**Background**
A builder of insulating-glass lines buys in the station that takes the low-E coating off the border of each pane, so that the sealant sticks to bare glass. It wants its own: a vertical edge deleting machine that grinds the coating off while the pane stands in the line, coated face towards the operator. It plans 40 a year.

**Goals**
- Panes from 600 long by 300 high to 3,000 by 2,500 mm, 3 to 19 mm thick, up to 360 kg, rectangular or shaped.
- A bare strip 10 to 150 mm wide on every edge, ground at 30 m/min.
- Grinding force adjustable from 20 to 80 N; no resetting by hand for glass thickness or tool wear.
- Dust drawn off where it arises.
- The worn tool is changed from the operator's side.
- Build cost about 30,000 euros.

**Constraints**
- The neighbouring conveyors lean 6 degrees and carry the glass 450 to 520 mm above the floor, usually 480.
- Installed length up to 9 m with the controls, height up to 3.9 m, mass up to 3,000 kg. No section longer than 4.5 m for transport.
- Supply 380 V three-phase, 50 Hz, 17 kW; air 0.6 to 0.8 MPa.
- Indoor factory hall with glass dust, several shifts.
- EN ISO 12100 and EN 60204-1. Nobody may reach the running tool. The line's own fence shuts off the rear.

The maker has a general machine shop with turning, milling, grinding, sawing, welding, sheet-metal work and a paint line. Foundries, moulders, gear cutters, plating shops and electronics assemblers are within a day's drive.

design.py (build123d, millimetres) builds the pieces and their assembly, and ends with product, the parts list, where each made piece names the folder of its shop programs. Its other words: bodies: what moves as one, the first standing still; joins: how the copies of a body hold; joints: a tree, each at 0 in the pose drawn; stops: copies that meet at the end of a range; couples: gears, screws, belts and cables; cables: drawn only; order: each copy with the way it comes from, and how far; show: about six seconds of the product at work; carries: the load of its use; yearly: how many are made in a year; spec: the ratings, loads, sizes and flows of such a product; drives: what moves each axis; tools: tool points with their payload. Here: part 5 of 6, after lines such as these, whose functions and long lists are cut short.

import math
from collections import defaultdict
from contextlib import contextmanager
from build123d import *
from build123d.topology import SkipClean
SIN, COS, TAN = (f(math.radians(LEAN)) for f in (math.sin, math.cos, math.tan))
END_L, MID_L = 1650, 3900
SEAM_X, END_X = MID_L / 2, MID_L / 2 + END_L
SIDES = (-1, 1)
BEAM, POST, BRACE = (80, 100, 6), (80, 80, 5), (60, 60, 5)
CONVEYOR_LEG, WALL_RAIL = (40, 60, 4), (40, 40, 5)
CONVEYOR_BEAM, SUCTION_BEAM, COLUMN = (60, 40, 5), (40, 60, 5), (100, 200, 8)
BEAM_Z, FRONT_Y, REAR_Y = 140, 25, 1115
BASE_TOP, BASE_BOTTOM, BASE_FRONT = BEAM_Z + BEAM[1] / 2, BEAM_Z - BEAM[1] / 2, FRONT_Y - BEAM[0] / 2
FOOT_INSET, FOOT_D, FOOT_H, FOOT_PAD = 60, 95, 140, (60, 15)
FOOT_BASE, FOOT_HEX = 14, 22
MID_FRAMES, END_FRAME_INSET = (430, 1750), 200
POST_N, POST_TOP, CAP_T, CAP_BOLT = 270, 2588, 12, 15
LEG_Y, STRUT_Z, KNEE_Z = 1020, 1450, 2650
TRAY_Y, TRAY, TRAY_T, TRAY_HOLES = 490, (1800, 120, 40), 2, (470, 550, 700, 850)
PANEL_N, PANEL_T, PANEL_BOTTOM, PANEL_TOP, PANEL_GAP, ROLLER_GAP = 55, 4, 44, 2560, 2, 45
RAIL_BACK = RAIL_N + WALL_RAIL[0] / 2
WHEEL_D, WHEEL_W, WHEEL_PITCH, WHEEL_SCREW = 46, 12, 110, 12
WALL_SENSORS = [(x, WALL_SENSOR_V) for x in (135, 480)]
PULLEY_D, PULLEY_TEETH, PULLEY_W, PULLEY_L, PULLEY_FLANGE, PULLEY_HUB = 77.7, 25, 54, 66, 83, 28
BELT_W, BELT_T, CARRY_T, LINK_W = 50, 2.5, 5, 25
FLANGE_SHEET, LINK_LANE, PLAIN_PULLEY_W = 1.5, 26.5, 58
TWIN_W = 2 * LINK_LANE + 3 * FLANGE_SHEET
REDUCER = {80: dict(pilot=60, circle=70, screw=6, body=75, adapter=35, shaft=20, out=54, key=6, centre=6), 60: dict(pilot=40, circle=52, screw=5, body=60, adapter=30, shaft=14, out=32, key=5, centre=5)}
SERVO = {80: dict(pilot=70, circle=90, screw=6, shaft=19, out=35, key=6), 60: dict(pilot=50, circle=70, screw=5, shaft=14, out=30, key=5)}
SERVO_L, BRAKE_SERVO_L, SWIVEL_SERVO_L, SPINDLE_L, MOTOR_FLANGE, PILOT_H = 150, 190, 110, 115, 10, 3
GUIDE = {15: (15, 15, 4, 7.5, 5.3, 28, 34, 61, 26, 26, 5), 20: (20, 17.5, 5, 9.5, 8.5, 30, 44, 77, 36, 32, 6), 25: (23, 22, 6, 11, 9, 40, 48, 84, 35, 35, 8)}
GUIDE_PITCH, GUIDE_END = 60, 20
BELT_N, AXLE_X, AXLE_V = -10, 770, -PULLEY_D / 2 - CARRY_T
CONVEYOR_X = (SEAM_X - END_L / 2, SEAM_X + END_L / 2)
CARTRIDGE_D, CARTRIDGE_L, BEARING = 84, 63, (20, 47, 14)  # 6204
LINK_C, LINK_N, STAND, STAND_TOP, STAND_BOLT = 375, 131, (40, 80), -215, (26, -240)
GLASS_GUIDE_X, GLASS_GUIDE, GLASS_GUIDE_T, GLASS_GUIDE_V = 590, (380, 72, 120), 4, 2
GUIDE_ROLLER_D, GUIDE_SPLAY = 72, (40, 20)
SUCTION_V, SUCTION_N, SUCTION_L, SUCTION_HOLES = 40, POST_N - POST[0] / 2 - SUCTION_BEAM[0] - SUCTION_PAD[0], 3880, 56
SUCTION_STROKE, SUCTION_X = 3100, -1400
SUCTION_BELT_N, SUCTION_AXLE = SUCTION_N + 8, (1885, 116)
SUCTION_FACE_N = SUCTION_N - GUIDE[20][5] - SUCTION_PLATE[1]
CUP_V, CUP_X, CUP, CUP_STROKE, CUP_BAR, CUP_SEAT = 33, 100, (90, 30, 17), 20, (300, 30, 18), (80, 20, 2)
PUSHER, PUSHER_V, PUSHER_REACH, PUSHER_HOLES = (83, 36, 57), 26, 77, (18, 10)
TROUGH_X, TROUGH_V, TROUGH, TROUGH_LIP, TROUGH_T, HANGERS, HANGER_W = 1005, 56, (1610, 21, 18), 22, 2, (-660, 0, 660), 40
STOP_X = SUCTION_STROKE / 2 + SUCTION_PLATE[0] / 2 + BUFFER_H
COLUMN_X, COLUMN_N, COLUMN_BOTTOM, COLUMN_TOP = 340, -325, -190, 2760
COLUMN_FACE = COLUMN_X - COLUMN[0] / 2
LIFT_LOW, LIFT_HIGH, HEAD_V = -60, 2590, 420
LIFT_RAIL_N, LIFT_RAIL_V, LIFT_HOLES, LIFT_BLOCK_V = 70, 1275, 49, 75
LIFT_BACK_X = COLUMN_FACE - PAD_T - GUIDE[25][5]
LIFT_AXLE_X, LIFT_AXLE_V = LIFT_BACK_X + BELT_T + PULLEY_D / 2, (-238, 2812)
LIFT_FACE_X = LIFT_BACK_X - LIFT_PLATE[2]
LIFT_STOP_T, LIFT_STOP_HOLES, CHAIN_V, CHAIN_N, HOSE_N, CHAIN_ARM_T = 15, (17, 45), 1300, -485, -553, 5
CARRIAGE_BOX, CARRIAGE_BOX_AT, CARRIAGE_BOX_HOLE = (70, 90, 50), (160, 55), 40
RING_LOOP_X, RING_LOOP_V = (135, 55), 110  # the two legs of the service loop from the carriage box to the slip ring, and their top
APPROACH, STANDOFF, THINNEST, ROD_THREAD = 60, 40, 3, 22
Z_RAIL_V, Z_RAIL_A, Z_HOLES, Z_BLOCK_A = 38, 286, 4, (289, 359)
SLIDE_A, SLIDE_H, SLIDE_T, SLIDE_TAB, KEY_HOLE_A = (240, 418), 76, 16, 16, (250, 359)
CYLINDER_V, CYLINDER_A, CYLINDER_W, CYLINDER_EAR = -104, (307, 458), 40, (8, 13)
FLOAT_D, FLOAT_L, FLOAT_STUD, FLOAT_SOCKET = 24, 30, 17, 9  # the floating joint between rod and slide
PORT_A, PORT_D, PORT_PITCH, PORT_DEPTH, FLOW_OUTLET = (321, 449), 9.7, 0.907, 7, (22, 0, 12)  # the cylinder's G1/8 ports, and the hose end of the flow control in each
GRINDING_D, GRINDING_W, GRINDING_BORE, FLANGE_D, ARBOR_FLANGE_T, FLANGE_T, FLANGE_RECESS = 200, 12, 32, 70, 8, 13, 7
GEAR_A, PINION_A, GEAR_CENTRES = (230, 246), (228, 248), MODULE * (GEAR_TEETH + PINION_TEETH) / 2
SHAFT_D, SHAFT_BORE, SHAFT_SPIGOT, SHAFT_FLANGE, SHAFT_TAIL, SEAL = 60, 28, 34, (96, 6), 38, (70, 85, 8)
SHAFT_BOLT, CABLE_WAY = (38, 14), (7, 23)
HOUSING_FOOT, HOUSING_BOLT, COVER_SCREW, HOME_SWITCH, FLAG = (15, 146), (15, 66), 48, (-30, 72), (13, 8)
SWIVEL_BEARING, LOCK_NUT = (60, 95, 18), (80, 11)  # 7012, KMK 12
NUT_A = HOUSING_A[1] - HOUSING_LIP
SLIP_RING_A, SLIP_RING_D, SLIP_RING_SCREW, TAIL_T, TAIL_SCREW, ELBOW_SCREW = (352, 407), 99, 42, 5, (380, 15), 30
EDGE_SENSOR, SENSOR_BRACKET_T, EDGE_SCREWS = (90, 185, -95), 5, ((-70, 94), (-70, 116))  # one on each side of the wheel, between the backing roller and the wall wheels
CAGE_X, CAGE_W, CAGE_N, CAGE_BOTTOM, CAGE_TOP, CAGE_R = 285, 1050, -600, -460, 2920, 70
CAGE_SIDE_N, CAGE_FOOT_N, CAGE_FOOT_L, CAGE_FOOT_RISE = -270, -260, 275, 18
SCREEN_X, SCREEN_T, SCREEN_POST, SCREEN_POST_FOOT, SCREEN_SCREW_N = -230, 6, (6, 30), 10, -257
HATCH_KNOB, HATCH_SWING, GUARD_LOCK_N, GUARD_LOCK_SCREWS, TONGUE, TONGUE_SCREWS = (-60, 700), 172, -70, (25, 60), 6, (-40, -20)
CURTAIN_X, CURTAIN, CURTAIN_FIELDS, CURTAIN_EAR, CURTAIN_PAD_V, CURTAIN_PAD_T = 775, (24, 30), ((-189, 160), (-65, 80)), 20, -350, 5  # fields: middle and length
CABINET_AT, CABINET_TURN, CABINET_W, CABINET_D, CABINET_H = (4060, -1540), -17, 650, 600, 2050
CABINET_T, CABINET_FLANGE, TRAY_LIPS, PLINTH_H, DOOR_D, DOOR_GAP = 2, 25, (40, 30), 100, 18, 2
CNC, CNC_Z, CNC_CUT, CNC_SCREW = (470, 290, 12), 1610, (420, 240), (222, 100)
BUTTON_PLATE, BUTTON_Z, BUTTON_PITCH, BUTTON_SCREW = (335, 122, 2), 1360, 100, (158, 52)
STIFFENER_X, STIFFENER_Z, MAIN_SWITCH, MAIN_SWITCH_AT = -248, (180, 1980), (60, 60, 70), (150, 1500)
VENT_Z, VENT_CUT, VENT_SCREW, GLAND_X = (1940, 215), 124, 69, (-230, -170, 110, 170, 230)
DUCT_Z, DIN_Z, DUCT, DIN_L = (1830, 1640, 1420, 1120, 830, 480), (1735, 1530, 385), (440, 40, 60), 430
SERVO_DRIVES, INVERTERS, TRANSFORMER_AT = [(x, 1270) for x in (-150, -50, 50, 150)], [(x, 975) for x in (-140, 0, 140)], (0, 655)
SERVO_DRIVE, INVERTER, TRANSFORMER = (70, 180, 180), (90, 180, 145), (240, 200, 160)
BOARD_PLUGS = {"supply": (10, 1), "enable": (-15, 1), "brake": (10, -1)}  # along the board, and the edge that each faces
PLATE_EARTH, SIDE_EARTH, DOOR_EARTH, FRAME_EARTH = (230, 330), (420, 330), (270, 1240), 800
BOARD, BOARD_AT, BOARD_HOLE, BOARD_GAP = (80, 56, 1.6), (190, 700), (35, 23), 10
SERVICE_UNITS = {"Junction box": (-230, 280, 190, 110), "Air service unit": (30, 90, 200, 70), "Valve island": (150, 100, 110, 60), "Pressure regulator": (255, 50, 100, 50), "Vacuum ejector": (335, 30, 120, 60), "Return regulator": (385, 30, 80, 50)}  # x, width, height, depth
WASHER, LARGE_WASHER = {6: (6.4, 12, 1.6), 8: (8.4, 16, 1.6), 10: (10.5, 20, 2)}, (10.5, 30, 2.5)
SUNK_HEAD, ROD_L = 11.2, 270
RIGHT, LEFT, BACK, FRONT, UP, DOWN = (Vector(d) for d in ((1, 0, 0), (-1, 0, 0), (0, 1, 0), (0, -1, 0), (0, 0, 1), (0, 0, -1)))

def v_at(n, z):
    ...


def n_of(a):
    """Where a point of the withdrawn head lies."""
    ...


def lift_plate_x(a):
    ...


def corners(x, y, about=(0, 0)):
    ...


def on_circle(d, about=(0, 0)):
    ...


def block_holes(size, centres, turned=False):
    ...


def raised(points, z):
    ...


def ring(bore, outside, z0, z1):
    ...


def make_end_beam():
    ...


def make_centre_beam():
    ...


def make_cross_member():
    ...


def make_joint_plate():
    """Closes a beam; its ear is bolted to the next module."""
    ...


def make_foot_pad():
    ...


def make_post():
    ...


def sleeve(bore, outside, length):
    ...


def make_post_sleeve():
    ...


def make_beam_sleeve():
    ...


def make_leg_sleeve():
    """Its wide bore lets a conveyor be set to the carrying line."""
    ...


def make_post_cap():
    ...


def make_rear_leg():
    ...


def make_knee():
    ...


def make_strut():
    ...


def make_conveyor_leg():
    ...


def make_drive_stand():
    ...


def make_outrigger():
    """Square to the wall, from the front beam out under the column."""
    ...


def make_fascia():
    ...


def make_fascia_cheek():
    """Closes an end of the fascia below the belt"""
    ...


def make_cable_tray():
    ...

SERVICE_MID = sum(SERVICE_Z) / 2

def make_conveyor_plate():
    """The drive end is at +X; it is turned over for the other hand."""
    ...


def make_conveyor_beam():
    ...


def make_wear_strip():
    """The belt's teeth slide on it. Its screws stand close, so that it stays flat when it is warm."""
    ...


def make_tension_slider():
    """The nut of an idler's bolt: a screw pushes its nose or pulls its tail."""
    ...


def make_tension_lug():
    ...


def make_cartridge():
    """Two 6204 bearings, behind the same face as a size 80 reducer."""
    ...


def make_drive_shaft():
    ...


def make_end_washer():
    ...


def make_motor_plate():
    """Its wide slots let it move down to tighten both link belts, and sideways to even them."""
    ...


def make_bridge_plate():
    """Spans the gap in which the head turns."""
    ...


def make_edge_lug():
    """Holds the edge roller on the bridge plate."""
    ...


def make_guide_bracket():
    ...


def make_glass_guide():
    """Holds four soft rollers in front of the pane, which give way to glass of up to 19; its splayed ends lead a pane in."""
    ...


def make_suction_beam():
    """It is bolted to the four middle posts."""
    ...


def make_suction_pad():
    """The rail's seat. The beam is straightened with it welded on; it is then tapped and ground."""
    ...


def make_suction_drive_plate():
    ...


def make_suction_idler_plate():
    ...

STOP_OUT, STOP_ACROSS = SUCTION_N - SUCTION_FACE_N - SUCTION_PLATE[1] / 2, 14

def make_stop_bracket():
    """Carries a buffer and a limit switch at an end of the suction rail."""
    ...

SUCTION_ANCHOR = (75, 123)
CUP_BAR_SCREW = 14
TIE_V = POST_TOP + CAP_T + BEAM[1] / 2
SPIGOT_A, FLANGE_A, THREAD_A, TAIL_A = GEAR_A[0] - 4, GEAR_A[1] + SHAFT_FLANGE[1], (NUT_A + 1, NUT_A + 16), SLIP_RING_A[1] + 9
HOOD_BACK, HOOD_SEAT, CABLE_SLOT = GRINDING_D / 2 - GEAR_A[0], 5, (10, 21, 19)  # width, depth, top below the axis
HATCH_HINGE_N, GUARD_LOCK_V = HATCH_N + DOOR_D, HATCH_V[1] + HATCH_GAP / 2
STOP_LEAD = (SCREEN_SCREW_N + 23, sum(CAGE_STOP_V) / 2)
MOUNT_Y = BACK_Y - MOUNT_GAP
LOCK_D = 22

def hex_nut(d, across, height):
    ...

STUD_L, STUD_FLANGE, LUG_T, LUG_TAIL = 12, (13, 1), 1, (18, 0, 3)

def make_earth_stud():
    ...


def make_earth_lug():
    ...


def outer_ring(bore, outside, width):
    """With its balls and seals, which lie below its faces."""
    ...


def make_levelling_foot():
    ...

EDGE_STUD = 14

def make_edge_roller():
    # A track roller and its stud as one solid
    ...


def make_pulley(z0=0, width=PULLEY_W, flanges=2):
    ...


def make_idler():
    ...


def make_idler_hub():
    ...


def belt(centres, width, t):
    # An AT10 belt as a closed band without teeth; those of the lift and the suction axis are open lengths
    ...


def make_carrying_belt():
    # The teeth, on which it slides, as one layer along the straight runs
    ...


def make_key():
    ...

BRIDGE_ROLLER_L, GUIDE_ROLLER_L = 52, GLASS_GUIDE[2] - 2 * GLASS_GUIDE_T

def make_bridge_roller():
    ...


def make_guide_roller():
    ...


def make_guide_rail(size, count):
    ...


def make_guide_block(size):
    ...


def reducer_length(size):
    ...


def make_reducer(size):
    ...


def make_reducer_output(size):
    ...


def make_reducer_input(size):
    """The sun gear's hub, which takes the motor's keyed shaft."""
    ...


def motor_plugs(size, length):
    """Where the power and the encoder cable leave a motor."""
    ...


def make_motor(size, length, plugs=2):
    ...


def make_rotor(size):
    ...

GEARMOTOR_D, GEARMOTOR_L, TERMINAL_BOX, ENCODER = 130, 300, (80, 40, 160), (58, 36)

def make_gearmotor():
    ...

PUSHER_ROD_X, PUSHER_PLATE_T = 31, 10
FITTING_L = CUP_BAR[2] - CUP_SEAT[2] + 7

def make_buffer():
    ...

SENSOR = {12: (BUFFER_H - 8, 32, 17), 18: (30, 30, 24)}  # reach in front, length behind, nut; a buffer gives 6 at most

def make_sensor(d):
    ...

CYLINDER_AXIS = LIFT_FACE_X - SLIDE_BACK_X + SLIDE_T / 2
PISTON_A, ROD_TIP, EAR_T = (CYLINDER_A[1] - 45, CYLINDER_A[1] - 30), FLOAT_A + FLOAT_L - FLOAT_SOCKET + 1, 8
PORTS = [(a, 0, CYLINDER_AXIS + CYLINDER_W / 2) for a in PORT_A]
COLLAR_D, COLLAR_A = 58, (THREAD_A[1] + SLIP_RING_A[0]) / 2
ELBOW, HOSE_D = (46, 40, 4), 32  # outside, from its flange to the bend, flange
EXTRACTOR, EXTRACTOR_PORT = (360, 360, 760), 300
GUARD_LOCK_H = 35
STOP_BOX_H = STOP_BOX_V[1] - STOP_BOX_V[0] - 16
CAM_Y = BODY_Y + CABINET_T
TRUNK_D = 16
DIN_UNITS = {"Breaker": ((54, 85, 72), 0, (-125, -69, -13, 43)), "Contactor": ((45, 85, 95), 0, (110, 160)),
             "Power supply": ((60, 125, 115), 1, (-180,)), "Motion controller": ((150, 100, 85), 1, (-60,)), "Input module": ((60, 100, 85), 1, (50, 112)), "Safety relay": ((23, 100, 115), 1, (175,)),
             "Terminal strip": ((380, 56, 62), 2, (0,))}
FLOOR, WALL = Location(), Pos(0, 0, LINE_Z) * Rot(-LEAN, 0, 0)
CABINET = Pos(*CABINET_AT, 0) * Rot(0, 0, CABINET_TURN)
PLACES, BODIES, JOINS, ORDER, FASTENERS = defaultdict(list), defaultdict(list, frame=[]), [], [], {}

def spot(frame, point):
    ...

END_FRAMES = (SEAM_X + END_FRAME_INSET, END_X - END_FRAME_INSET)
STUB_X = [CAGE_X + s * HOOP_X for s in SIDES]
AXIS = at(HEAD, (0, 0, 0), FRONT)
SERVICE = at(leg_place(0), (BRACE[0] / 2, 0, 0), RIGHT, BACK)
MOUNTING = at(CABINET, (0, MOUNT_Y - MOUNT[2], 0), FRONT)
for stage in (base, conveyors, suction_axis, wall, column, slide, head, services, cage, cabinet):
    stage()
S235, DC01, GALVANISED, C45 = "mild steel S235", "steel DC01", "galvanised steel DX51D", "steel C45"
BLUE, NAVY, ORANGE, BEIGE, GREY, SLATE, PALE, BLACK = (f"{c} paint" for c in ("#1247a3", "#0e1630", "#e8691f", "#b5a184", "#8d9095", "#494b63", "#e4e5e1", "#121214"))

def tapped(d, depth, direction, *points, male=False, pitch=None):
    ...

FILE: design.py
# Threads that a lock nut works against
LOCKED = {
    "Foot pad": tapped(20, FOOT_PAD[1], UP, (0, 0, 0)),
    "End rail": tapped(12, WALL_RAIL[2], LEFT, *[(WALL_RAIL[0] / 2, 0, x) for x in (END_FRAME_INSET, END_L - END_FRAME_INSET)]),
    "Centre rail": tapped(12, WALL_RAIL[2], LEFT, *[(WALL_RAIL[0] / 2, 0, x) for x in MID_FRAMES]),
    "Slide plate": tapped(10, SLIDE_TAB, RIGHT, (SLIDE_A[0], CYLINDER_V, SLIDE_T / 2)),
    "Swivel shaft": tapped(SHAFT_D, THREAD_A[1] - THREAD_A[0], UP, (0, 0, THREAD_A[0]), male=True, pitch=2),
}


def bought(name, grams, finish, material="steel", threads=()):
    return {"bought": name, "grams": grams, "finish": finish, "material": material, **({"threads": threads} if threads else {})}


ORIGIN, DARK, LIGHT = (0, 0, 0), "black plastic", "light grey plastic"
FORK, ROLLER, IDLER = "glass line wall wheel 46 x 12 in its fork", "rubber-lagged roller 76 x 2460 with axle and bearings", "idler pulley AT10, 25 teeth, with two 6004 bearings"
GEARMOTOR, CUP_CYLINDER = "geared induction motor 220 V 0.37 kW, 10:1, 140 rpm, with encoder", "guided air cylinder 20 x 20 with reed switches"
APPROACH_CYLINDER, SLIP_RING = f"double-acting low-friction air cylinder 32 x {APPROACH} on feet, with reed switches", "through-bore slip ring 38, 6 x 10 A 440 V"
CNC_UNIT, LOCK, HINGE = "CNC operator panel 24 V 20 W with touch screen and keypad", "quarter-turn cabinet handle with detent and key lock", "screw-on cabinet hinge 100"
MOTORS = {"Servo": ("AC servo motor 220 V 1 kW 3.2 Nm 3000 rpm with 17-bit encoder", 3000), "Brake servo": ("AC servo motor 220 V 1 kW 3.2 Nm 3000 rpm with 17-bit encoder and 24 V spring brake", 3800),
          "Swivel servo": ("AC servo motor 220 V 400 W 1.27 Nm 3000 rpm with 17-bit encoder", 1200), "Spindle motor": ("permanent-magnet spindle motor 220 V 0.75 kW 2.6 Nm 2700 rpm, IP65", 2400)}
BOUGHT = {
    "Levelling foot": bought(f"levelling foot M20 x {FOOT_H}, base {FOOT_D}", 780, "steel", threads=tapped(20, FOOT_H - FOOT_HEX, DOWN, (0, 0, FOOT_H), male=True)),
    "Adjusting rod": {"bought": f"ROD M12x{ROD_L}"},
    "Wheel fork": bought(FORK, 22, DARK, "PA6", tapped(4, 8, UP, *[(s * WHEEL_SCREW, 0, 0) for s in SIDES])),
    "Wall wheel": bought(FORK, 22, "#d9dade plastic", "TPU"),
    "Roller axle": bought(ROLLER, 6200, "steel"),
    "Backing roller": bought(ROLLER, 14500, "#23252b plastic"),
    "Pulley": bought("timing pulley AT10, 25 teeth, for a belt of 50, bore 20 with keyway", 620, "aluminium", "aluminium"),
    "Link pulley": bought(f"timing pulley AT10, 25 teeth, {PLAIN_PULLEY_W} wide without flanges, bore 20 with keyway", 640, "aluminium", "aluminium"),
    "Twin pulley": bought("timing pulley AT10, 25 teeth, with three flanges for two belts of 25, bore 20 with keyway", 660, "aluminium", "aluminium"),
    "Idler": bought(IDLER, 640, "aluminium", "aluminium"),
    "Idler hub": bought(IDLER, 120, "steel"),
    "Carrying belt": bought(f"timing belt 50 AT10 x {4 * AXLE_X + 250}, polyurethane back and nylon-faced teeth", 1400, "#6b6e73 rubber", "rubber"),
    "Link belt": bought(f"timing belt 25 AT10 x {2 * LINK_C + 250}", 160, "black rubber", "rubber"),
    "Suction belt": bought(f"open-ended steel-cord timing belt 50 AT10 x {4 * SUCTION_AXLE[0] + 250}", 2400, "black rubber", "rubber"),
    "Lift belt": bought(f"open-ended steel-cord timing belt 50 AT10 x {2 * (LIFT_AXLE_V[1] - LIFT_AXLE_V[0]) + 250}", 2000, "black rubber", "rubber"),
    "Bearing 6204 inner": {"bought": "BEARING 6204"},
    "Bearing 6204 outer": {"bought": "BEARING 6204"},
    "Bearing 7012 inner": bought("angular contact ball bearing 7012, 60 x 95 x 18", 160, "steel"),
    "Bearing 7012 outer": bought("angular contact ball bearing 7012, 60 x 95 x 18", 260, "steel"),
    "Lip seal": bought("shaft seal 70 x 85 x 8", 22, "black rubber", "rubber NBR"),
    "Lock nut": bought("bearing lock nut KMK 12, M60 x 2, with its own locking screw", 170, "steel", threads=tapped(60, LOCK_NUT[1], UP, ORIGIN, pitch=2)),
    "Key": bought("parallel key DIN 6885 A 6 x 6 x 36", 10, "steel"),
    "Bridge roller": bought("polyurethane-covered ball-bearing roller 40 x 30 on a sleeve", 110, "#1d6b5c plastic"),
    "Edge roller": bought("polyurethane-covered track roller 26 x 13 on an M8 stud", 40, "#1d6b5c plastic", threads=tapped(8, EDGE_STUD, DOWN, ORIGIN, male=True)),
    "Dowel pin": {"bought": "ISO2338 5x20"},
    "Hard clinch nut": {"bought": "CLINCH M6", "material": "stainless steel 420", "finish": "stainless steel"},  # hardened, for stainless sheet
    "Guide roller": bought(f"soft foam roller {GUIDE_ROLLER_D} x 108 on a ball-bearing core of 20, its axle tapped M5", 260, "#b23a3a plastic", threads=tapped(5, 12, UP, ORIGIN) + tapped(5, 12, DOWN, (0, 0, GUIDE_ROLLER_L))),
    **{f"Rail {size}": bought(f"linear guide rail HGR{size} x {(count - 1) * GUIDE_PITCH + 2 * GUIDE_END}", round(per_mm * count * GUIDE_PITCH), "steel") for size, count, per_mm in ((15, Z_HOLES, 1.4), (20, SUCTION_HOLES, 2.2), (25, LIFT_HOLES, 3.2))},
    **{f"Block {size}": bought(f"linear guide ball block HGH{size}CA with wipers", grams, "steel", threads=tapped(GUIDE[size][2], GUIDE[size][10], DOWN, *raised(block_holes(size, [(0, 0)]), GUIDE[size][5]))) for size, grams in ((15, 180), (20, 300), (25, 510))},
    **{f"Reducer {size}{part}": bought(f"planetary reducer size {size}, {ratio}:1, output shaft {REDUCER[size]['shaft']} x {REDUCER[size]['out']}", round(grams * share), "aluminium" if not part else "steel", threads=threads)
       for size, ratio, grams in ((80, 20, 2700), (60, 10, 1000))
       for part, share, threads in (("", 0.6, tapped(REDUCER[size]["screw"], 14, UP, *raised(on_circle(REDUCER[size]["circle"]), 0)) + tapped(SERVO[size]["screw"], 14, DOWN, *raised(on_circle(SERVO[size]["circle"]), reducer_length(size)))),
                                    (" output", 0.28, tapped(REDUCER[size]["centre"], 20, UP, (0, 0, -PILOT_H - REDUCER[size]["out"]))), (" input", 0.12, ()))},
    **{piece: bought(name, round(0.8 * grams), BLACK) for piece, (name, grams) in MOTORS.items()},
    **{f"{piece} rotor": bought(name, round(0.2 * grams), "steel", threads=tapped(6, 20, UP, (0, 0, -SERVO[80]["out"])) * (piece == "Spindle motor")) for piece, (name, grams) in MOTORS.items()},
    "Gearmotor": bought(GEARMOTOR, 8200, "#2c3f63 paint", threads=tapped(6, 14, UP, *raised(on_circle(REDUCER[80]["circle"]), 0))),
    "Gearmotor output": bought(GEARMOTOR, 750, "steel", threads=tapped(6, 20, UP, (0, 0, -PILOT_H - REDUCER[80]["out"]))),
    "Cup cylinder": bought(CUP_CYLINDER, 400, "aluminium", "aluminium", tapped(5, 10, UP, *raised(corners(*PUSHER_HOLES), 0))),
    "Cup piston": bought(CUP_CYLINDER, 220, "steel", threads=tapped(5, PUSHER_PLATE_T, DOWN, *[(s * CUP_BAR_SCREW, 0, PUSHER_REACH) for s in SIDES])),
    "Suction cup": bought("flat oval suction cup 90 x 30 with support ribs, on a metal back 80 x 20, tapped M10", 40, "black rubber", "rubber NBR", tapped(10, 9, UP, ORIGIN)),
    "Hose fitting": bought("push-in fitting for hose 4 with long M10 thread", 22, "nickel", "brass", tapped(10, FITTING_L, DOWN, ORIGIN, male=True)),
    "Approach cylinder": bought(APPROACH_CYLINDER, 560, "aluminium", "aluminium", tapped(PORT_D, PORT_DEPTH, DOWN, *PORTS, pitch=PORT_PITCH)),
    "Approach piston": bought(APPROACH_CYLINDER, 190, "steel", threads=tapped(10, ROD_THREAD, RIGHT, (ROD_TIP, 0, CYLINDER_AXIS), male=True)),
    "Floating joint": bought("floating joint M10 for air cylinders, 0.5 offset and 5 degrees, 2500 N", 70, "nickel", threads=tapped(10, FLOAT_STUD, DOWN, ORIGIN, male=True) + tapped(10, FLOAT_SOCKET, DOWN, (0, 0, FLOAT_L))),
    "Flow control": bought("one-way flow control elbow G1/8 for hose 6, meter-out", 18, "nickel", "brass", tapped(PORT_D, PORT_DEPTH - 1, DOWN, ORIGIN, male=True, pitch=PORT_PITCH)),
    "Buffer": bought("polyurethane buffer 30 x 25 with M8 stud", 35, "black rubber", "rubber", tapped(8, 10, DOWN, ORIGIN, male=True)),
    **{piece: bought(f"{kind}, M12 x 1, 24 V", 25, "nickel", "brass", tapped(12, SENSOR[12][0] + SENSOR[12][1] - 1, UP, (0, 0, -SENSOR[12][1]), male=True, pitch=1))
       for piece, kind in (("Proximity switch", "photoelectric proximity switch with background suppression, set to 50"), ("Home switch", "inductive proximity switch, flush, range 4"))},
    **{f"{size} curtain {end}": bought(f"safety light curtain {end}, type 4, resolution 14, field {length} with no blind ends, 24 V", 20 + length, BLACK, "aluminium") for size, (_, length) in zip(("Long", "Short"), CURTAIN_FIELDS) for end in ("sender", "receiver")},
    "Guard lock": bought("coded guard lock, spring to lock, 500 N, 24 V 3 W", 280, DARK, "PA6", tapped(5, 10, UP, *[(0, y, 0) for y in GUARD_LOCK_SCREWS])),
    "Lock tongue": bought("coded actuator of the guard lock", 60, "stainless steel", threads=tapped(4, TONGUE, UP, *[(0, y, SCREEN_T) for y in TONGUE_SCREWS])),
    "Hatch knob": bought("mushroom knob 40 with M6 insert", 25, DARK, "PA6", tapped(6, 14, UP, ORIGIN)),
    "Earth stud": bought(f"earthing weld stud M6 x {STUD_L} with large flange", 4, "copper", S235, tapped(6, STUD_L - 2, DOWN, (0, 0, STUD_L), male=True)),
    "Earth lug": bought("ring terminal M6 for 4 mm2", 2, "nickel", "copper"),
    **{piece: bought(f"{name} M18 x 1, 24 V", 60, "nickel", "brass", tapped(18, 59, UP, (0, 0, -SENSOR[18][1]), male=True, pitch=1))
       for piece, name in (("Photoelectric switch", "diffuse photoelectric switch"), ("Coating detector", "capacitive low-E coating sensor"), ("Edge sensor", "ultrasonic edge sensor"))},
    **{piece: bought(f"thin lock nut M{d} x {pitch}", grams, finish, material, tapped(d, 4, UP, ORIGIN, pitch=pitch))
       for piece, d, pitch, grams, finish, material in (("Switch nut", 12, 1, 4, "nickel", "brass"), ("Sensor nut", 18, 1, 8, "nickel", "brass"), ("Lock ring", 22, 1.5, 9, "zinc steel", "steel"), ("Gland nut", 25, 1.5, 3, LIGHT, "PA6"))},
    "Slip ring": bought(SLIP_RING, 520, "aluminium", "aluminium", tapped(4, 9, DOWN, *[(s * SLIP_RING_SCREW, 0, SLIP_RING_A[1]) for s in SIDES])),
    "Slip ring rotor": bought(SLIP_RING, 260, DARK, "aluminium", tapped(4, 10, RIGHT, (-COLLAR_D / 2, 0, COLLAR_A))),
    "Dust elbow": bought("flanged swivel elbow 38 for suction hose 32", 140, "aluminium", "aluminium"),
    "Grinding wheel": bought("edge deletion wheel 200 x 12 x 32 with blotters, grit 120, 35 m/s", 520, "#9a8f86 plastic", "bonded abrasive"),
    "Brush skirt": bought("dust shoe 172 x 71 with soft nylon strip brush, 30 high", 60, DARK, "PA6"),
    "Tube plug": bought("ribbed tube plug 100 x 80", 45, DARK, "HDPE"),
    "Dust extractor": bought("high-vacuum cartridge dust extractor 380 V 1.1 kW, 100 m3/h at 8 kPa, with starter and motor protection", 48000, GREY),
    **{piece: bought(name, grams, finish) for piece, name, grams, finish in (
        ("Junction box", "terminal box IP65 with glands, terminals and earth stud", 3400, PALE), ("Carriage box", "terminal box IP65 with glands and hose couplings", 380, PALE),
        ("Air service unit", "filter regulator G1/2 with lockable dump valve, 0.8 MPa", 900, "aluminium"),
        ("Valve island", "valve island, 4 x 5/2, 24 V 1 W", 650, "#2a6fb5 plastic"), ("Pressure regulator", "proportional pressure regulator 0 to 0.5 MPa, 24 V", 260, LIGHT),
        ("Vacuum ejector", "vacuum ejector with check valve, blow-off inlet and vacuum switch, 24 V", 300, DARK), ("Return regulator", "precision pressure regulator with check valve, set to 0.2 MPa", 180, DARK), ("Breaker", "circuit breaker, 3 x 16 A", 380, LIGHT),
        ("Contactor", "safety contactor 3 x 32 A, coil 24 V", 560, "#46525c plastic"), ("Power supply", "power supply 220 V to 24 V 10 A", 950, "aluminium"), ("Motion controller", "eight-axis motion controller with drive bus, 24 V 12 W", 600, "#46525c plastic"),
        ("Input module", "I/O module, 16 inputs, 8 outputs, 1 analogue, 24 V", 220, "#46525c plastic"), ("Safety relay", "programmable two-channel safety relay with delayed contacts and standstill input, 24 V", 200, "#e0c21a plastic"), ("Terminal strip", "double-level terminal blocks, 60 x 2 x 4 mm2, with earth blocks and 24 V fuse blocks", 600, LIGHT),
        ("Servo drive", "servo drive 220 V 1 kW, 5 A rated, 15 A peak, with 60 W braking resistor and safe torque off", 1700, DARK), ("Inverter", "vector inverter 220 V 0.75 kW, 4.2 A, with drive bus, encoder input, braking resistor and safe torque off", 1400, "#46525c plastic"), ("Transformer", "three-phase autotransformer 380 V to 220 V, 7.5 kVA, class H, with finger-safe terminals", 32000, "#5a4a3a paint"),
        ("DIN rail", "DIN rail 35 x 7.5", 140, "zinc steel"), ("Wire duct", "slotted wire duct 40 x 60", 170, LIGHT), ("Filter fan", "filter fan 24 V 8 W", 450, LIGHT), ("Exhaust filter", "exhaust filter 150", 160, LIGHT), ("Plate spacer", "spacer sleeve 6.4 x 14 x 20", 19, "zinc steel"),
        ("Plinth spacer", "spacer sleeve 4.3 x 10 x 14", 7, "zinc steel"), ("Large washer", "large washer ISO 7093, 10.5 x 30 x 2.5", 12, "zinc steel"), ("Cam washer", "large washer ISO 7093, 5.3 x 15 x 1.2", 2, "zinc steel"))},
    "Main switch": bought("panel-mounted main isolator, 3 x 40 A, with neutral and earth blocks, terminal shrouds and ring nut 22", 300, DARK, "PA6", tapped(22, 20, UP, ORIGIN, pitch=1)),
    "Switch handle": bought("lockable isolator handle 22", 70, "#c0232b plastic", "PC", tapped(22, 20, DOWN, ORIGIN, male=True, pitch=1)),
    "Stop box": bought("stop button box with two break contacts", 150, "#e0c21a plastic", "PC", tapped(22, 22, DOWN, (0, 0, 55), pitch=1)),
    **{piece: bought(name, 45, "#c0232b plastic", "PC", tapped(22, 20, DOWN, ORIGIN, male=True, pitch=1)) for piece, name in (("Push button", "push button head 22"), ("Stop button", "emergency stop head 22, mushroom 44"))},
    "Contact block": bought("contact block with ring nut 22, 24 V 3 A", 40, DARK, "PA6", tapped(22, 20, UP, ORIGIN, pitch=1)),
    "CNC case": bought(CNC_UNIT, 3600, "#dcdfe4 paint", "aluminium", tapped(4, 9, UP, *raised(corners(*CNC_SCREW), 0))),
    "CNC key mat": bought(CNC_UNIT, 120, "#d8dbe6 plastic", "PC"),
    "CNC front": bought(CNC_UNIT, 110, "#3a3d52 plastic", "PC"),
    "CNC screen": bought(CNC_UNIT, 210, "#3d4f7d plastic", "glass"),
    "Lock body": bought(LOCK, 150, DARK, "zinc", tapped(LOCK_D, CAM_Y - 0.1, DOWN, ORIGIN, male=True, pitch=1.5)),
    "Lock handle": bought(LOCK, 160, DARK, "zinc", tapped(5, 12, UP, (0, 0, -CAM_Y - 2.8))),
    "Hinge foot": bought(HINGE, 70, SLATE),
    "Hinge leaf": bought(HINGE, 50, SLATE),
    "Door seal": bought("self-adhesive soft foam door seal 12 x 25", 160, "black rubber", "foam"),
    "Cable gland": bought("cable gland M25 x 1.5", 20, LIGHT, "PA6", tapped(25, 10, DOWN, ORIGIN, male=True, pitch=1.5)),
    "Board pillar": bought("hexagon pillar M3 x 10, male and female", 2, "brass", "brass", tapped(3, 6, DOWN, ORIGIN, male=True) + tapped(3, 7, DOWN, (0, 0, BOARD_GAP))),
}

# ---------------------------------------------------------------- cables and hoses
#
# Supply rails
#   380 V, 3 phases, 32 A: mains lead 5 x 4 mm2 > shrouded main switch > three breakers. With the switch off, nothing else in the cabinet is live.
#     Breaker 1 > contactors 1 and 2 in series > transformer; 2 > power supply, between one phase and neutral; 3 > dust extractor, 2.7 A.
#   220 V, 3 phases, 16 A: transformer > breaker 4 > four servo drives and three inverters, all on the controller's drive bus, as are both I/O modules.
#   24 V, 10 A: power supply > controller 0.5 A, I/O modules, safety relay, CNC panel 0.9 A; through fuse blocks, fan 0.3 A, valves, lock and sensors 1.2 A;
#     through two monitored contacts of the safety relay, brake board 0.5 A.
#   Earth: mains lead > the terminal strip's earth blocks > mounting plate, cabinet and door, each on its own stud; trunks > every motor, and junction box > frame.
#   Air, 0.6 to 0.8 MPa: service unit > valve island > ejector, cup cylinder, and pressure regulator > flow control > approach piston; service unit > return regulator > flow control > its rod side.
#     The island's fourth valve blows into the vacuum line behind the ejector's check valve, and so frees the pane before the cups withdraw.
# Stopping
#   A stop button, a broken curtain or an open hatch makes all seven drives brake, and vents the approach piston. The spindle stands in 0.2 s, the axes sooner.
#   After 0.3 s the safety relay takes away their torque, both contactors and the brake board's supply. It frees the hatch only when all stand still.
# Load                         Driver or input              Cable, after the terminal strip, a trunk and the junction box
#   Conveyor servo, 15 A peak  servo drive 1                power 4 x 1.5 mm2 and encoder lead, straight to its plugs
#   Suction servo, 15 A peak   servo drive 2                power and encoder lead in the tray
#   Lift servo, 15 A peak      servo drive 3                power and encoder lead over the column tie
#   Lift brake                 relay on the brake board     two cores of the lift's power cable
#   Swivel servo, 8 A peak     servo drive 4                head cables in the lift's chain > carriage box > its plugs
#   Spindle motor, 6 A peak    inverter 1                   head power cable > carriage box > slip ring > hole in the swivel shaft
#   Infeed and outfeed, 1.2 A  inverters 2 and 3            4 x 1 mm2 and encoder lead in the tray
#   Dust extractor             breaker 3                    4 x 1.5 mm2 to its motor
#   Four limit switches        servo drives 2 and 3         3 x 0.34 mm2 each, to their limit inputs
#   Four wall sensors          I/O module 1                 3 x 0.34 mm2 each
#   Home switch, edge sensors  I/O module 2                 head signal cable > carriage box
#   Cylinder reed switches     I/O module 2                 with their hoses, in the chains
#   Valves, regulator, ejector I/O module 2                 leads along the service plate; the regulator has the analogue output
#   Four stop buttons          safety relay, two channels   4 x 0.75 mm2
#   Guard lock                 safety relay                 8 x 0.25 mm2 over the wall
#   Two light curtains         safety relay, in cascade     5 x 0.34 mm2 to the senders and to the receivers
#   CNC panel, start and stop  controller, I/O module 1     door loom
#   Filter fan                 power supply                 lead from the terminal strip
# Energy chains are drawn as round sleeves, and the straps that hold cables to the frame are left out
# The wall's back has no guard: the fence of the production line shuts it off

POWER, SIGNAL, SAFETY, LEAD, AIR, EARTH, CHAIN = "#d9701e rubber", "#2f7d46 rubber", "#c0232b plastic", "black rubber", "#2f7fd0 plastic", "#9db82a plastic", "#1c1c1e plastic"
CABLES, SLACK = [], None


def cable(d, finish, *stretches):
    """Straight runs and round bends. A stretch is (body, frame, point, ...); SLACK between two stretches is a free loop."""
    runs, through = [[]], []
    for stretch in stretches:
        if stretch is SLACK:
            runs.append([])
        else:
            runs[-1] += [(stretch[0], Vector(spot(stretch[1], p))) for p in stretch[2:]]
    for run in runs:
        ways = [(b - a).normalized() for (_, a), (_, b) in zip(run, run[1:])]
        for (body, p), before, after in zip(run, ways[:1] + ways, ways + ways[-1:]):
            reach = 3.2 * d * math.tan(math.radians(before.get_angle(after)) / 2)
            for q, heading in ((p - before * reach, before), (p + after * reach, after))[: 1 + (reach > 0.5)]:
                through.append([body, [round(c, 1) for c in q], [round(c, 4) for c in heading]])
    CABLES.append({"d": d, "finish": finish, "through": through})


def fixed(frame, *points):
    return ("frame", frame, *points)


def into(piece, copy, point, outward, length, body="frame"):
    """The last stretch, straight into a plug."""
    return (body, PLACES[piece][copy], Vector(point) + outward * length, point)


def sensor_lead(piece, copy, d, length, body="frame"):
    return into(piece, copy, (0, 0, -SENSOR[d][1] - 8), DOWN, length, body)


def earth_lead(copy, length, body="frame"):
    return into("Earth lug", copy, LUG_TAIL, RIGHT, length, body)


BOX_X, BOX_W, BOX_H, _ = SERVICE_UNITS["Junction box"]
DROP_Z, TRAY_Z, OUTLET_DEPTH = 290, BASE_TOP + 14, 60
TERMINALS_BOTTOM = DIN_Z[2] - DIN_UNITS["Terminal strip"][0][1] / 2
OUTLETS = []


def next_outlet(d):
    """Where the next cable leaves the bottom of the junction box."""
    OUTLETS.append(d + 2)
    return BOX_X - BOX_W / 2 + 8 + sum(OUTLETS) - OUTLETS[-1] / 2


def dropped(d):
    """From the junction box down to the base; gives the stretch and its x."""
    x = next_outlet(d)
    return fixed(SERVICE, (x, SERVICE_MID - BOX_H / 2, OUTLET_DEPTH), (x, DROP_Z - BASE_TOP, OUTLET_DEPTH)), -x


def in_tray(d, lane, to_x):
    drop, x = dropped(d)
    side = math.copysign(1, to_x - x)
    return drop, fixed(FLOOR, (x, TRAY_Y + lane, DROP_Z), (x + side * 160, TRAY_Y + lane, TRAY_Z), (to_x, TRAY_Y + lane, TRAY_Z))


def port(name, side, dx=0):
    x, _, height, _ = SERVICE_UNITS[name]
    return x + dx, SERVICE_MID + side * height / 2, 22


def box_top(dx):
    return BOX_X + dx, SERVICE_MID + BOX_H / 2, OUTLET_DEPTH


def rising(start):
    return fixed(SERVICE, start, (start[0], SERVICE_MID + 260, start[2]))


def through_gland(i):
    x, z = -GLAND_X[i], VENT_Z[1]
    return fixed(CABINET, (x, CABINET_D + 110, z), (x, CABINET_D + 260, TRUNK_D / 2))


def from_gland(i):
    x = -GLAND_X[i]
    return fixed(MOUNTING, (x * 0.7, TERMINALS_BOTTOM, 20)), fixed(CABINET, (x, MOUNT_Y - 45, VENT_Z[1])), through_gland(i)


def from_switch(side, z, dx=0, dy=0):
    """From the top or the bottom of the main switch to a height."""
    x, y = CABINET_T - CABINET_W / 2 + MAIN_SWITCH[2] / 2 + dx, MAIN_SWITCH_AT[0] + dy
    return fixed(CABINET, (x, y, MAIN_SWITCH_AT[1] + side * MAIN_SWITCH[1] / 2), (x, y, z))


def over_wall(dx, x):
    """From the top of the junction box up the back of the wall."""
    return rising(box_top(dx)), fixed(WALL, (x, RAIL_BACK + 4, 1500), (x, RAIL_BACK + 4, PANEL_TOP + 30))


def guard_cables():
    (long_n, long_l), (short_n, short_l), x, (w, h) = *CURTAIN_FIELDS, CURTAIN_X, CURTAIN
    low, middle, top, beside = CURTAIN_PAD_V + h / 2, GLASS_GUIDE_V + GLASS_GUIDE[2] + h / 2, CAGE_TOP - h / 2, STUB_X[1] + 3
    drop, start = dropped(4)
    cable(4, LEAD, drop, fixed(FLOOR, (start, TRAY_Y + 20, DROP_Z), (x, 360, DROP_Z), (x, 180, BASE_BOTTOM - 20), (x, -60, BASE_BOTTOM - 20)), fixed(WALL, (x, -70, low), (x, long_n + long_l / 2, low)))
    cable(4, LEAD, fixed(WALL, (x + w / 2, CAGE_SIDE_N + 15, low), (beside, CAGE_SIDE_N + 15, low), (beside, CAGE_SIDE_N + 15, middle), (beside, short_n, middle), (x + w / 2, short_n, middle)))
    cable(4, LEAD, *over_wall(0, x), fixed(WALL, (x, PANEL_N - 20, PANEL_TOP + 60), (x, PANEL_N - 20, top), (x, short_n + short_l / 2, top)))
    cable(4, LEAD, fixed(WALL, (x - w / 2, short_n, top), (x - 45, short_n, top), (x - 45, long_n, top), (x - w / 2, long_n, top)))
    x = SCREEN_X + GUARD_LOCK_H / 2
    cable(5, LEAD, *over_wall(20, x), fixed(WALL, (x, GUARD_LOCK_N, PANEL_TOP + 30), (x, GUARD_LOCK_N, GUARD_LOCK_V + GUARD_LOCK_SCREWS[1] + 15)))
    x += 8
    cable(6, LEAD, *over_wall(40, x), fixed(WALL, (x, STOP_LEAD[0], PANEL_TOP + 30), (x, *STOP_LEAD), (SCREEN_X - SCREEN_T, *STOP_LEAD)))


def base_cables():
    cable(TRUNK_D, LEAD, from_switch(-1, VENT_Z[1]), fixed(CABINET, (-GLAND_X[0], MAIN_SWITCH_AT[0], VENT_Z[1])), through_gland(0), fixed(FLOOR, (END_X + 720, TRAY_Y, TRUNK_D / 2), (END_X + 300, REAR_Y, TRUNK_D / 2)))
    for i, finish in enumerate((POWER, POWER, SIGNAL, LEAD), 1):
        lane = 65 - 17 * i
        drop, tray = in_tray(TRUNK_D, lane, END_X + 50)
        cable(TRUNK_D, finish, *from_gland(i), fixed(FLOOR, (END_X + 560 - 60 * i, TRAY_Y + lane, TRUNK_D / 2), (END_X + 220, TRAY_Y + lane, TRUNK_D / 2)), fixed(FLOOR, *tray[:1:-1]), fixed(SERVICE, *drop[:1:-1]))
    for d, finish, plug, lane in zip((10, 7), (POWER, SIGNAL), motor_plugs(80, SERVO_L), (-18, -28)):
        cable(d, finish, *in_tray(d, lane, SUCTION_AXLE[0]), into("Servo", 1, plug, BACK, 90))
    for copy, s in ((1, 1), (0, -1)):
        outer = s * (CONVEYOR_X[1] + AXLE_X)
        cable(8, POWER, *in_tray(8, -37, outer - s * 70), fixed(FLOOR, (outer + s * 20, TRAY_Y - 37, DROP_Z)), into("Gearmotor", copy, (0, GEARMOTOR_D / 2 + 15, TERMINAL_BOX[2] + TERMINAL_BOX[0] / 2), UP, 100))
        cable(4, SIGNAL, *in_tray(4, -55.5, outer - s * 70), fixed(FLOOR, (outer, TRAY_Y - 55.5, DROP_Z)), into("Gearmotor", copy, (0, 0, GEARMOTOR_L + ENCODER[1]), UP, 60))
        cable(6, LEAD, *in_tray(6, -45, s * (END_FRAMES[1] - 40)), fixed(FLOOR, (s * (END_FRAMES[1] + 58), TRAY_Y - 45, DROP_Z)), fixed(WALL, (s * (END_FRAMES[1] + 58), POST_N + 20, -150)), into("Stop box", copy, (0, -STOP_BOX_H / 2, 18), FRONT, 300))
        cable(4, LEAD, *in_tray(4, -51, s * (STOP_X + 60)), fixed(FLOOR, (s * (STOP_X + 145), TRAY_Y - 51, DROP_Z)), fixed(WALL, (s * (STOP_X + 145), SUCTION_N - STOP_OUT, -180)), sensor_lead("Proximity switch", copy, 12, 105))
    for d, finish, plug in zip((10, 7), (POWER, SIGNAL), motor_plugs(80, SERVO_L)):
        drop, x = dropped(d)
        cable(d, finish, drop, into("Servo", 0, plug, BACK, x - plug[1]))
    for copy, s in ((1, 1), (0, -1)):
        for piece, (x, _) in zip(("Coating detector", "Photoelectric switch"), WALL_SENSORS[::-1]):
            drop, start = dropped(4)
            cable(4, LEAD, drop, fixed(FLOOR, (start, TRAY_Y + 20, DROP_Z), (s * x, TRAY_Y - 20, DROP_Z + 90)), sensor_lead(piece, copy, 18, 300))
    drop, x = dropped(4)
    cable(4, LEAD, drop, fixed(FLOOR, (x, TRAY_Y, DROP_Z), (x, -520, DROP_Z - 30)), sensor_lead("Proximity switch", 2, 12, 24))
    cable(4, EARTH, fixed(SERVICE, (x := next_outlet(4), SERVICE_MID - BOX_H / 2, OUTLET_DEPTH), (x, FRAME_EARTH, OUTLET_DEPTH)), earth_lead(0, 40))
    cable(9, POWER, fixed(SERVICE, (next_outlet(9), SERVICE_MID - BOX_H / 2, OUTLET_DEPTH), (0, 780, OUTLET_DEPTH), (MID_FRAMES[0] / 2, 700, OUTLET_DEPTH)), into("Dust extractor", 0, (0, 75, EXTRACTOR[2] - 60), BACK, 120))


def over_tie(start, lane, to_n):
    """From the top of a unit on the service plate up the rear leg and the post, and forward on the column tie."""
    x, top = MID_FRAMES[0] + lane, TIE_V + BEAM[1] / 2 + 21
    return (rising(start), fixed(SERVICE, (-x, SERVICE_MID + 520, 14), (-x, (KNEE_Z - BASE_TOP) / COS + 52, 14)),
            fixed(WALL, (x, POST_N + 88, v_at(POST_N + 88, KNEE_Z + 50)), (x, POST_N + 88, top), (x, to_n, top)))


def head_cables():
    box_n, (_, box_h, box_depth) = COLUMN_N - CARRIAGE_BOX_AT[0], CARRIAGE_BOX
    hung_x, hung_v, arm_x = LIFT_BACK_X + box_depth / 2, HEAD_V + CARRIAGE_BOX_AT[1] - box_h / 2, COLUMN_FACE + COLUMN[0] + CHAIN_ARM_T + HOSE_D / 2 + 1
    for i, (d, finish, plug) in enumerate(zip((10, 7), (POWER, SIGNAL), motor_plugs(80, BRAKE_SERVO_L))):
        cable(d, finish, *over_tie(box_top(-20 - 20 * i), -26 + 10 * i, 200), into("Brake servo", 0, plug, BACK, 77 + 10 * i))
    cable(4, LEAD, *over_tie(box_top(-60), -9, CHAIN_N + 15), fixed(WALL, (MID_FRAMES[0] - 9, CHAIN_N + 15, COLUMN_TOP + 50)), sensor_lead("Proximity switch", 3, 12, 30))
    for d, finish, outlet, lane, dx, dn in ((13, POWER, box_top(-80), 2, 0, 6), (11, SIGNAL, box_top(-100), 15, 0, -6.5), (6, AIR, port("Pressure regulator", 1, 14), 25, -9.5, -1), (6, AIR, port("Return regulator", 1), 32, 9.5, -1)):
        cable(d, finish, *over_tie(outlet, lane, CHAIN_N + dn), fixed(WALL, (arm_x + dx, CHAIN_N + dn, CHAIN_V + 100), (arm_x + dx, CHAIN_N + dn, CHAIN_V - 25)),
              SLACK, ("lift", WALL, (hung_x - dx, box_n + dn, hung_v - 25), (hung_x - dx, box_n + dn, hung_v)))
    cable(27, CHAIN, fixed(WALL, (arm_x, CHAIN_N, CHAIN_V + 25), (arm_x, CHAIN_N, CHAIN_V - 25)), SLACK, ("lift", WALL, (hung_x, box_n, hung_v - 25), (hung_x, box_n, hung_v)))
    beside = MID_FRAMES[0] + POST[1] / 2 + HOSE_D / 2 + 1
    cable(HOSE_D, "#77797d plastic", ("frame", PLACES["Dust extractor"][0], (0, -EXTRACTOR[1] / 2 - 30, EXTRACTOR_PORT), (0, -EXTRACTOR[1] / 2 - 150, EXTRACTOR_PORT)),
          fixed(WALL, (-MID_FRAMES[0] / 2, POST_N + 90, 1500), (beside + 40, POST_N + 90, 1500), (beside, POST_N, 2000), (beside, POST_N, TIE_V), (beside, HOSE_N, TIE_V), (arm_x, HOSE_N, CHAIN_V + 100), (arm_x, HOSE_N, CHAIN_V - 25)),
          SLACK, ("lift", WALL, (LIFT_FACE_X - 10, HOSE_N, HEAD_V - 130), (LIFT_FACE_X - 10, HOSE_N, HEAD_V)), into("Dust elbow", 0, (36, 0, ELBOW[1]), RIGHT, 25, "approach"))

    def from_box(da, dv, x):
        a, v = CARRIAGE_BOX_AT[0] - lift_plate_x(0) + da, CARRIAGE_BOX_AT[1] + dv
        return "lift", AXIS, (LIFT_BACK_X, v, a), (x, v, a)

    for (d, finish, da, dv, x), plug in zip(((8, POWER, 0, 13, 150), (6, SIGNAL, 11, 8, 162)), motor_plugs(60, SWIVEL_SERVO_L)):
        cable(d, finish, start := from_box(da, dv, x), ("lift", AXIS, (x, GEAR_CENTRES + 100, start[-1][2])), into("Swivel servo", 0, plug, BACK, 54, "approach"))
    ring_a, ring_r = sum(SLIP_RING_A) / 2, SLIP_RING_D / math.sqrt(8)
    # The spindle's cable stands in a free arch between the two, which takes up the approach stroke.
    rise, fall = RING_LOOP_X
    cable(6, POWER, start := from_box(2, 2, rise), ("lift", AXIS, (rise, RING_LOOP_V, start[-1][2])),
          SLACK, ("approach", AXIS, (fall, RING_LOOP_V, ring_a), (fall, fall, ring_a), (ring_r, ring_r, ring_a)))
    turn_a = GEAR_A[0] - CABLE_SLOT[1] + 4
    cable(6, POWER, ("swivel", AXIS, (0, -CABLE_WAY[1], THREAD_A[1]), (0, -CABLE_WAY[1], turn_a)), into("Spindle motor", 0, motor_plugs(80, SPINDLE_L)[0], BACK, turn_a - GRINDING_D / 2 - 56, "swivel"))
    cable(4, LEAD, from_box(-9, 3, 150), ("approach", AXIS, (110, HOME_SWITCH[1] + 8, NUT_A + 12)), sensor_lead("Home switch", 0, 12, 35, "approach"))
    tail_a = n_of(0) - EDGE_SENSOR[2] + SENSOR[18][1] + 8
    for copy, (da, dv, x, length) in enumerate(((-11, 10, LIFT_FACE_X - 22, 60), (-15, 4, LIFT_FACE_X - 16, 45))):
        cable(4, LEAD, start := from_box(da, dv, x), ("lift", AXIS, (x, EDGE_SENSOR[1], start[-1][2]), (x, EDGE_SENSOR[1], tail_a + length)), sensor_lead("Edge sensor", copy, 18, length, "lift"))
    cable(4, LEAD, start := from_box(-7, -10, x := LIFT_FACE_X - 16), ("lift", AXIS, (x, CYLINDER_V + CYLINDER_W / 2, start[-1][2])))
    x = LIFT_FACE_X - CYLINDER_AXIS - CYLINDER_W / 2 - FLOW_OUTLET[2]
    for copy, (da, dv, length) in enumerate(((1, -12, 80), (9, -10, 30))):
        cable(6, AIR, from_box(da, dv, x), into("Flow control", copy, FLOW_OUTLET, RIGHT, length, "lift"))


def air_lines():
    def jumper(d, finish, a, b, side, reach):
        y = SERVICE_MID + side * reach
        cable(d, finish, fixed(SERVICE, a, (a[0], y, a[2]), (b[0], y, b[2]), b))

    inlet = port("Air service unit", -1, -30)
    cable(12, AIR, fixed(SERVICE, inlet, (inlet[0], 700, inlet[2]), (inlet[0], 150, 150)), fixed(FLOOR, (-inlet[0], REAR_Y + 200, 6), (-inlet[0], REAR_Y + 400, 6)))
    jumper(8, AIR, port("Air service unit", 1, 25), port("Valve island", 1, -30), 1, 140)
    jumper(6, AIR, port("Valve island", -1, 30), port("Pressure regulator", -1, -12), -1, 95)
    jumper(6, AIR, port("Valve island", -1, 18), port("Vacuum ejector", -1, -7), -1, 110)
    jumper(6, AIR, port("Valve island", -1, 6), port("Vacuum ejector", -1, 7), -1, 122)
    jumper(6, AIR, port("Air service unit", -1, 30), port("Return regulator", -1), -1, 135)
    for i, name in enumerate(("Valve island", "Pressure regulator", "Vacuum ejector")):
        jumper(5, LEAD, port("Junction box", 1, 120 - 15 * i), port(name, 1, 30 if i == 0 else -8), 1, 155 + 10 * i)
    # One chain takes the vacuum hose, both cylinder hoses and the reed lead down behind the backing roller, along the trough and back to the suction carriage.
    lying, n = RAIL_BACK + TROUGH[1] - TROUGH_T - 6, SUCTION_FACE_N - 14
    low, high, end = TROUGH_V + TROUGH_T + 6, SUCTION_ANCHOR[1] + 14, SUCTION_X + SUCTION_ANCHOR[0] - 25
    start, down, anchor = port("Valve island", 1), RAIL_BACK - 11, TROUGH_X - TROUGH[0] / 2
    cable(12, CHAIN, fixed(SERVICE, start, (start[0], SERVICE_MID + 230, start[2])), fixed(WALL, (30, POST_N, 900), (30, down, 400), (30, down, low), (anchor - 90, down, low), (anchor - 30, lying, low), (anchor + 40, lying, low)),
          SLACK, ("suction", WALL, (end + 50, n, high), (end, n, high)))
    jumper(6, AIR, port("Vacuum ejector", 1, 7), (start[0] + 10, SERVICE_MID + 200, start[2]), 1, 230)
    face = SUCTION_FACE_N - 4
    out = lambda *stops: ("suction", WALL, (end, n, high), (end - 10, n, high), *[(SUCTION_X + x, face, v) for x, v in stops])
    for copy, stops in enumerate((((10, high), (-CUP_X, high), (-CUP_X, CUP_V)), ((15, high), (15, 95), (CUP_X, 95), (CUP_X, CUP_V)))):
        cable(4, AIR, out(*stops), into("Hose fitting", copy, (0, 0, 16), UP, 20, "cups"))
    for finish, x in ((AIR, 5), (AIR, -10), (LEAD, -25)):
        cable(3, finish, out((x, high), (x, PUSHER_V + PUSHER[1] / 2)))


def cabinet_wires():
    def terminal(x, z, height, side, depth):
        """A point on a unit's top or bottom, in line with a slot of the duct beside it."""
        x = 25 * round(x / 25)
        return (x, z + side * height / 2, depth), (x, min((d for d in DUCT_Z if side * (d - z) > 0), key=lambda d: abs(d - z)), depth)

    def din(name, side, i=0, dx=0):
        (_, height, _), row, places = DIN_UNITS[name]
        return terminal(places[i] + dx, DIN_Z[row], height, side, 24)

    def wire(d, finish, a, b):
        riser = [(math.copysign(DUCT[0] / 2 + 20 + 3 * (len(CABLES) % 6), a[0][0] + b[0][0]), *end[1][1:]) for end in (a, b)] * (a[1][1] != b[1][1])
        cable(d, finish, fixed(MOUNTING, *a, *riser, *b[::-1]))

    strip = lambda x: din("Terminal strip", 1, dx=x)
    drive = lambda i, side, dx=0: terminal(SERVO_DRIVES[i][0] + dx, SERVO_DRIVES[i][1], SERVO_DRIVE[1], side, 54)
    inverter = lambda i, side, dx=0: terminal(INVERTERS[i][0] + dx, INVERTERS[i][1], INVERTER[1], side, 54)
    winding = lambda x: terminal(x, TRANSFORMER_AT[1], TRANSFORMER[1], 1, 50)
    board = {name: terminal(BOARD_AT[0] + x, BOARD_AT[1], BOARD[1] - 4, side, BOARD_GAP + 6) for name, (x, side) in BOARD_PLUGS.items()}
    for i in range(3):
        start, end = from_switch(1, DUCT_Z[0], 16 * i - 16), din("Breaker", 1, i)
        cable(6, LEAD, start, fixed(MOUNTING, (start[-1][0], *end[1][1:]), *end[::-1]))
    start = from_switch(-1, DIN_Z[2], dy=20)
    cable(4, EARTH, start, fixed(MOUNTING, (start[-1][0], DIN_Z[2], 20), (-DIN_UNITS["Terminal strip"][0][0] / 2, DIN_Z[2], 20)))
    for a, b in ((din("Breaker", -1), din("Contactor", -1)), (din("Contactor", 1), din("Contactor", 1, 1)),
                 (din("Contactor", -1, 1), winding(75)), (din("Breaker", -1, 1), din("Power supply", 1)), (din("Breaker", -1, 2), strip(-175)), (winding(-75), din("Breaker", 1, 3)),
                 *[(din("Breaker", -1, 3), drive(i, 1)) for i in range(4)], *[(din("Breaker", -1, 3), inverter(i, 1)) for i in range(3)]):
        wire(6, LEAD, a, b)
    for i in range(4):
        wire(6, POWER, drive(i, -1, -25), strip(25 * i + 50))
        wire(5, SIGNAL, drive(i, -1, 25), strip(25 * i - 75))
        wire(4, SIGNAL, din("Motion controller", -1, dx=-40), drive(i, 1, 25))
    for i in range(3):
        wire(6, POWER, inverter(i, -1), strip(150))
        wire(4, SIGNAL, din("Motion controller", -1, dx=-15), inverter(i, 1, 25))
    for i in (1, 2):
        wire(4, SIGNAL, inverter(i, -1, 25), strip(175))
        wire(3, LEAD, drive(i, -1), strip(0))
    for b in (*[drive(i, 1, -25) for i in range(4)], *[inverter(i, 1, -25) for i in range(3)], board["supply"]):
        wire(4, SAFETY, din("Safety relay", -1), b)
    for b in (din("Motion controller", -1, dx=35), din("Input module", -1), din("Input module", -1, 1), din("Safety relay", -1), strip(-150)):
        wire(3, "#2a4fb0 plastic", din("Power supply", -1), b)
    for a, b in ((din("Input module", 1), strip(-125)), (din("Input module", 1, 1), strip(-100)), (din("Safety relay", 1), strip(25)), (din("Safety relay", 1), din("Contactor", -1)), (drive(2, -1), board["enable"]), (board["brake"], strip(125))):
        wire(4, "#2a4fb0 plastic", a, b)
    cable(4, "#2a4fb0 plastic", fixed(MOUNTING, din("Safety relay", 1)[0], din("Contactor", -1, 1, 15)[0]))
    for a, b in ((din("Motion controller", 1, dx=60), din("Input module", 1, dx=-25)), (din("Input module", 1, dx=25), din("Input module", 1, 1, 15))):
        wire(4, SIGNAL, a, b)
    earth_block = lambda x, dz, depth: ((x, DIN_Z[2] + dz, depth), (DIN_UNITS["Terminal strip"][0][0] / 2, DIN_Z[2] + dz, depth))
    cable(4, EARTH, fixed(MOUNTING, *earth_block(PLATE_EARTH[0], 12, 14)[::-1]), earth_lead(2, 18))
    cable(4, EARTH, fixed(MOUNTING, *earth_block(PLATE_EARTH[0] + 20, 4, 20)[::-1]), earth_lead(1, 40))
    cable(4, LEAD, fixed(MOUNTING, (25, TERMINALS_BOTTOM, 20), (25, VENT_Z[1] + 40, 20), (25, VENT_Z[1] + 40, -5)))
    edge, loom_y = CABINET_W / 2 - 55, 85
    for d, finish, start, z, end in ((7, SIGNAL, (150, 55), CNC_Z, din("Motion controller", 1)), *[(4, LEAD, (i * BUTTON_PITCH, 45), BUTTON_Z, din("Input module" if i < 1 else "Safety relay", 1)) for i in (-1, 0, 1)]):
        cable(d, finish, ("door", CABINET, (*start, z), (start[0], loom_y, z), (edge, loom_y, z), (edge, loom_y, BUTTON_Z - 260)),
              fixed(CABINET, (edge, loom_y + 140, BUTTON_Z - 260), (edge, loom_y + 140, end[1][1])), fixed(MOUNTING, (edge, *end[1][1:]), *end[::-1]))
    loop_z = BUTTON_Z - 270
    cable(4, EARTH, fixed(MOUNTING, *earth_block(edge, -4, 26)[::-1]), fixed(CABINET, (edge, loom_y + 150, DIN_Z[2] - 4), (edge, loom_y + 150, loop_z)), ("door", CABINET, (edge, CABINET_T + STUD_FLANGE[1] + LUG_TAIL[2], loop_z)), earth_lead(3, 30, "door"))


for harness in (base_cables, guard_cables, head_cables, air_lines, cabinet_wires):
    harness()


def placed(piece, shape):
    return [place * shape for place in PLACES[piece]]


if __name__ == "__main__":
    assembly = Compound(children=[
        *placed("Centre beam", make_centre_beam()),  # Centre beam
        *placed("Cross member", make_cross_member()),  # Cross member
        *placed("Post", make_post()),  # Post
        *placed("Post sleeve", make_post_sleeve()),  # Post sleeve
        *placed("Beam sleeve", make_beam_sleeve()),  # Beam sleeve
        *placed("Post cap", make_post_cap()),  # Post cap
        *placed("Rear leg", make_rear_leg()),  # Rear leg
        *placed("Strut", make_strut()),  # Strut
        *placed("Knee", make_knee()),  # Knee
        *placed("Earth stud", make_earth_stud()),  # Earth stud
        *placed("Earth lug", make_earth_lug()),  # Earth lug
        *placed("Joint plate", make_joint_plate()),  # Joint plate
        *placed("Foot pad", make_foot_pad()),  # Foot pad
        *placed("Conveyor leg", make_conveyor_leg()),  # Conveyor leg
        *placed("Leg sleeve", make_leg_sleeve()),  # Leg sleeve
        *placed("Drive stand", make_drive_stand()),  # Drive stand
        *placed("Outrigger", make_outrigger()),  # Outrigger
        *placed("Levelling foot", make_levelling_foot()),  # Levelling foot
        *placed("End beam", make_end_beam()),  # End beam
        *placed("Cable tray", make_cable_tray()),  # Cable tray
        *placed("Fascia", make_fascia()),  # Fascia
        *placed("Fascia cheek", make_fascia_cheek()),  # Fascia cheek
        *placed("Conveyor plate", make_conveyor_plate()),  # Conveyor plate
        *placed("Conveyor beam", make_conveyor_beam()),  # Conveyor beam
        *placed("Tension lug", make_tension_lug()),  # Tension lug
        *placed("Wear strip", make_wear_strip()),  # Wear strip
        *placed("Tension slider", make_tension_slider()),  # Tension slider
        *placed("Idler hub", make_idler_hub()),  # Idler hub
        *placed("Idler", make_idler()),  # Idler
        *placed("Gearmotor", make_gearmotor()),  # Gearmotor
        *placed("Gearmotor output", make_reducer_output(80)),  # Gearmotor output
        *placed("Pulley", make_pulley()),  # Pulley
        *placed("End washer", make_end_washer()),  # End washer
        *placed("Carrying belt", make_carrying_belt()),  # Carrying belt
        *placed("Cartridge", make_cartridge()),  # Cartridge
        *placed("Drive shaft", make_drive_shaft()),  # Drive shaft
        *placed("Bearing 6204 inner", ring(BEARING[0], 28.6, 0, BEARING[2])),  # Bearing 6204 inner
        *placed("Bearing 6204 outer", outer_ring(28.7, *BEARING[1:])),  # Bearing 6204 outer
        *placed("Key", make_key()),  # Key
        *placed("Link pulley", make_pulley(0, PLAIN_PULLEY_W, 0)),  # Link pulley
        *placed("Guide bracket", make_guide_bracket()),  # Guide bracket
        *placed("Glass guide", make_glass_guide()),  # Glass guide
        *placed("Guide roller", make_guide_roller()),  # Guide roller
        *placed("Bridge plate", make_bridge_plate()),  # Bridge plate
        *placed("Edge lug", make_edge_lug()),  # Edge lug
        *placed("Edge roller", make_edge_roller()),  # Edge roller
        *placed("Bridge roller", make_bridge_roller()),  # Bridge roller
        *placed("Motor plate", make_motor_plate()),  # Motor plate
        *placed("Reducer 80", make_reducer(80)),  # Reducer 80
        *placed("Reducer 80 output", make_reducer_output(80)),  # Reducer 80 output
        *placed("Reducer 80 input", make_reducer_input(80)),  # Reducer 80 input
        *placed("Servo", make_motor(80, SERVO_L)),  # Servo
        *placed("Servo rotor", make_rotor(80)),  # Servo rotor
        *placed("Twin pulley", make_pulley(PULLEY_W - TWIN_W, TWIN_W, 3)),  # Twin pulley
        *placed("Large washer", sleeve(*LARGE_WASHER)),  # Large washer
        *placed("Link belt", belt(LINK_C, LINK_W, BELT_T)),  # Link belt
        *placed("Suction beam", make_suction_beam()),  # Suction beam
        *placed("Suction pad", make_suction_pad()),  # Suction pad
        *placed("Suction drive plate", make_suction_drive_plate()),  # Suction drive plate
        *placed("Suction idler plate", make_suction_idler_plate()),  # Suction idler plate
        *placed("Rail 20", make_guide_rail(20, SUCTION_HOLES)),  # Rail 20
        *placed("Block 20", make_guide_block(20)),  # Block 20
        *placed("Stop bracket", make_stop_bracket()),  # Stop bracket
        *placed("Buffer", make_buffer()),  # Buffer
        *placed("Proximity switch", make_sensor(12)),  # Proximity switch
        *placed("Switch nut", hex_nut(12, SENSOR[12][2], 4)),  # Switch nut
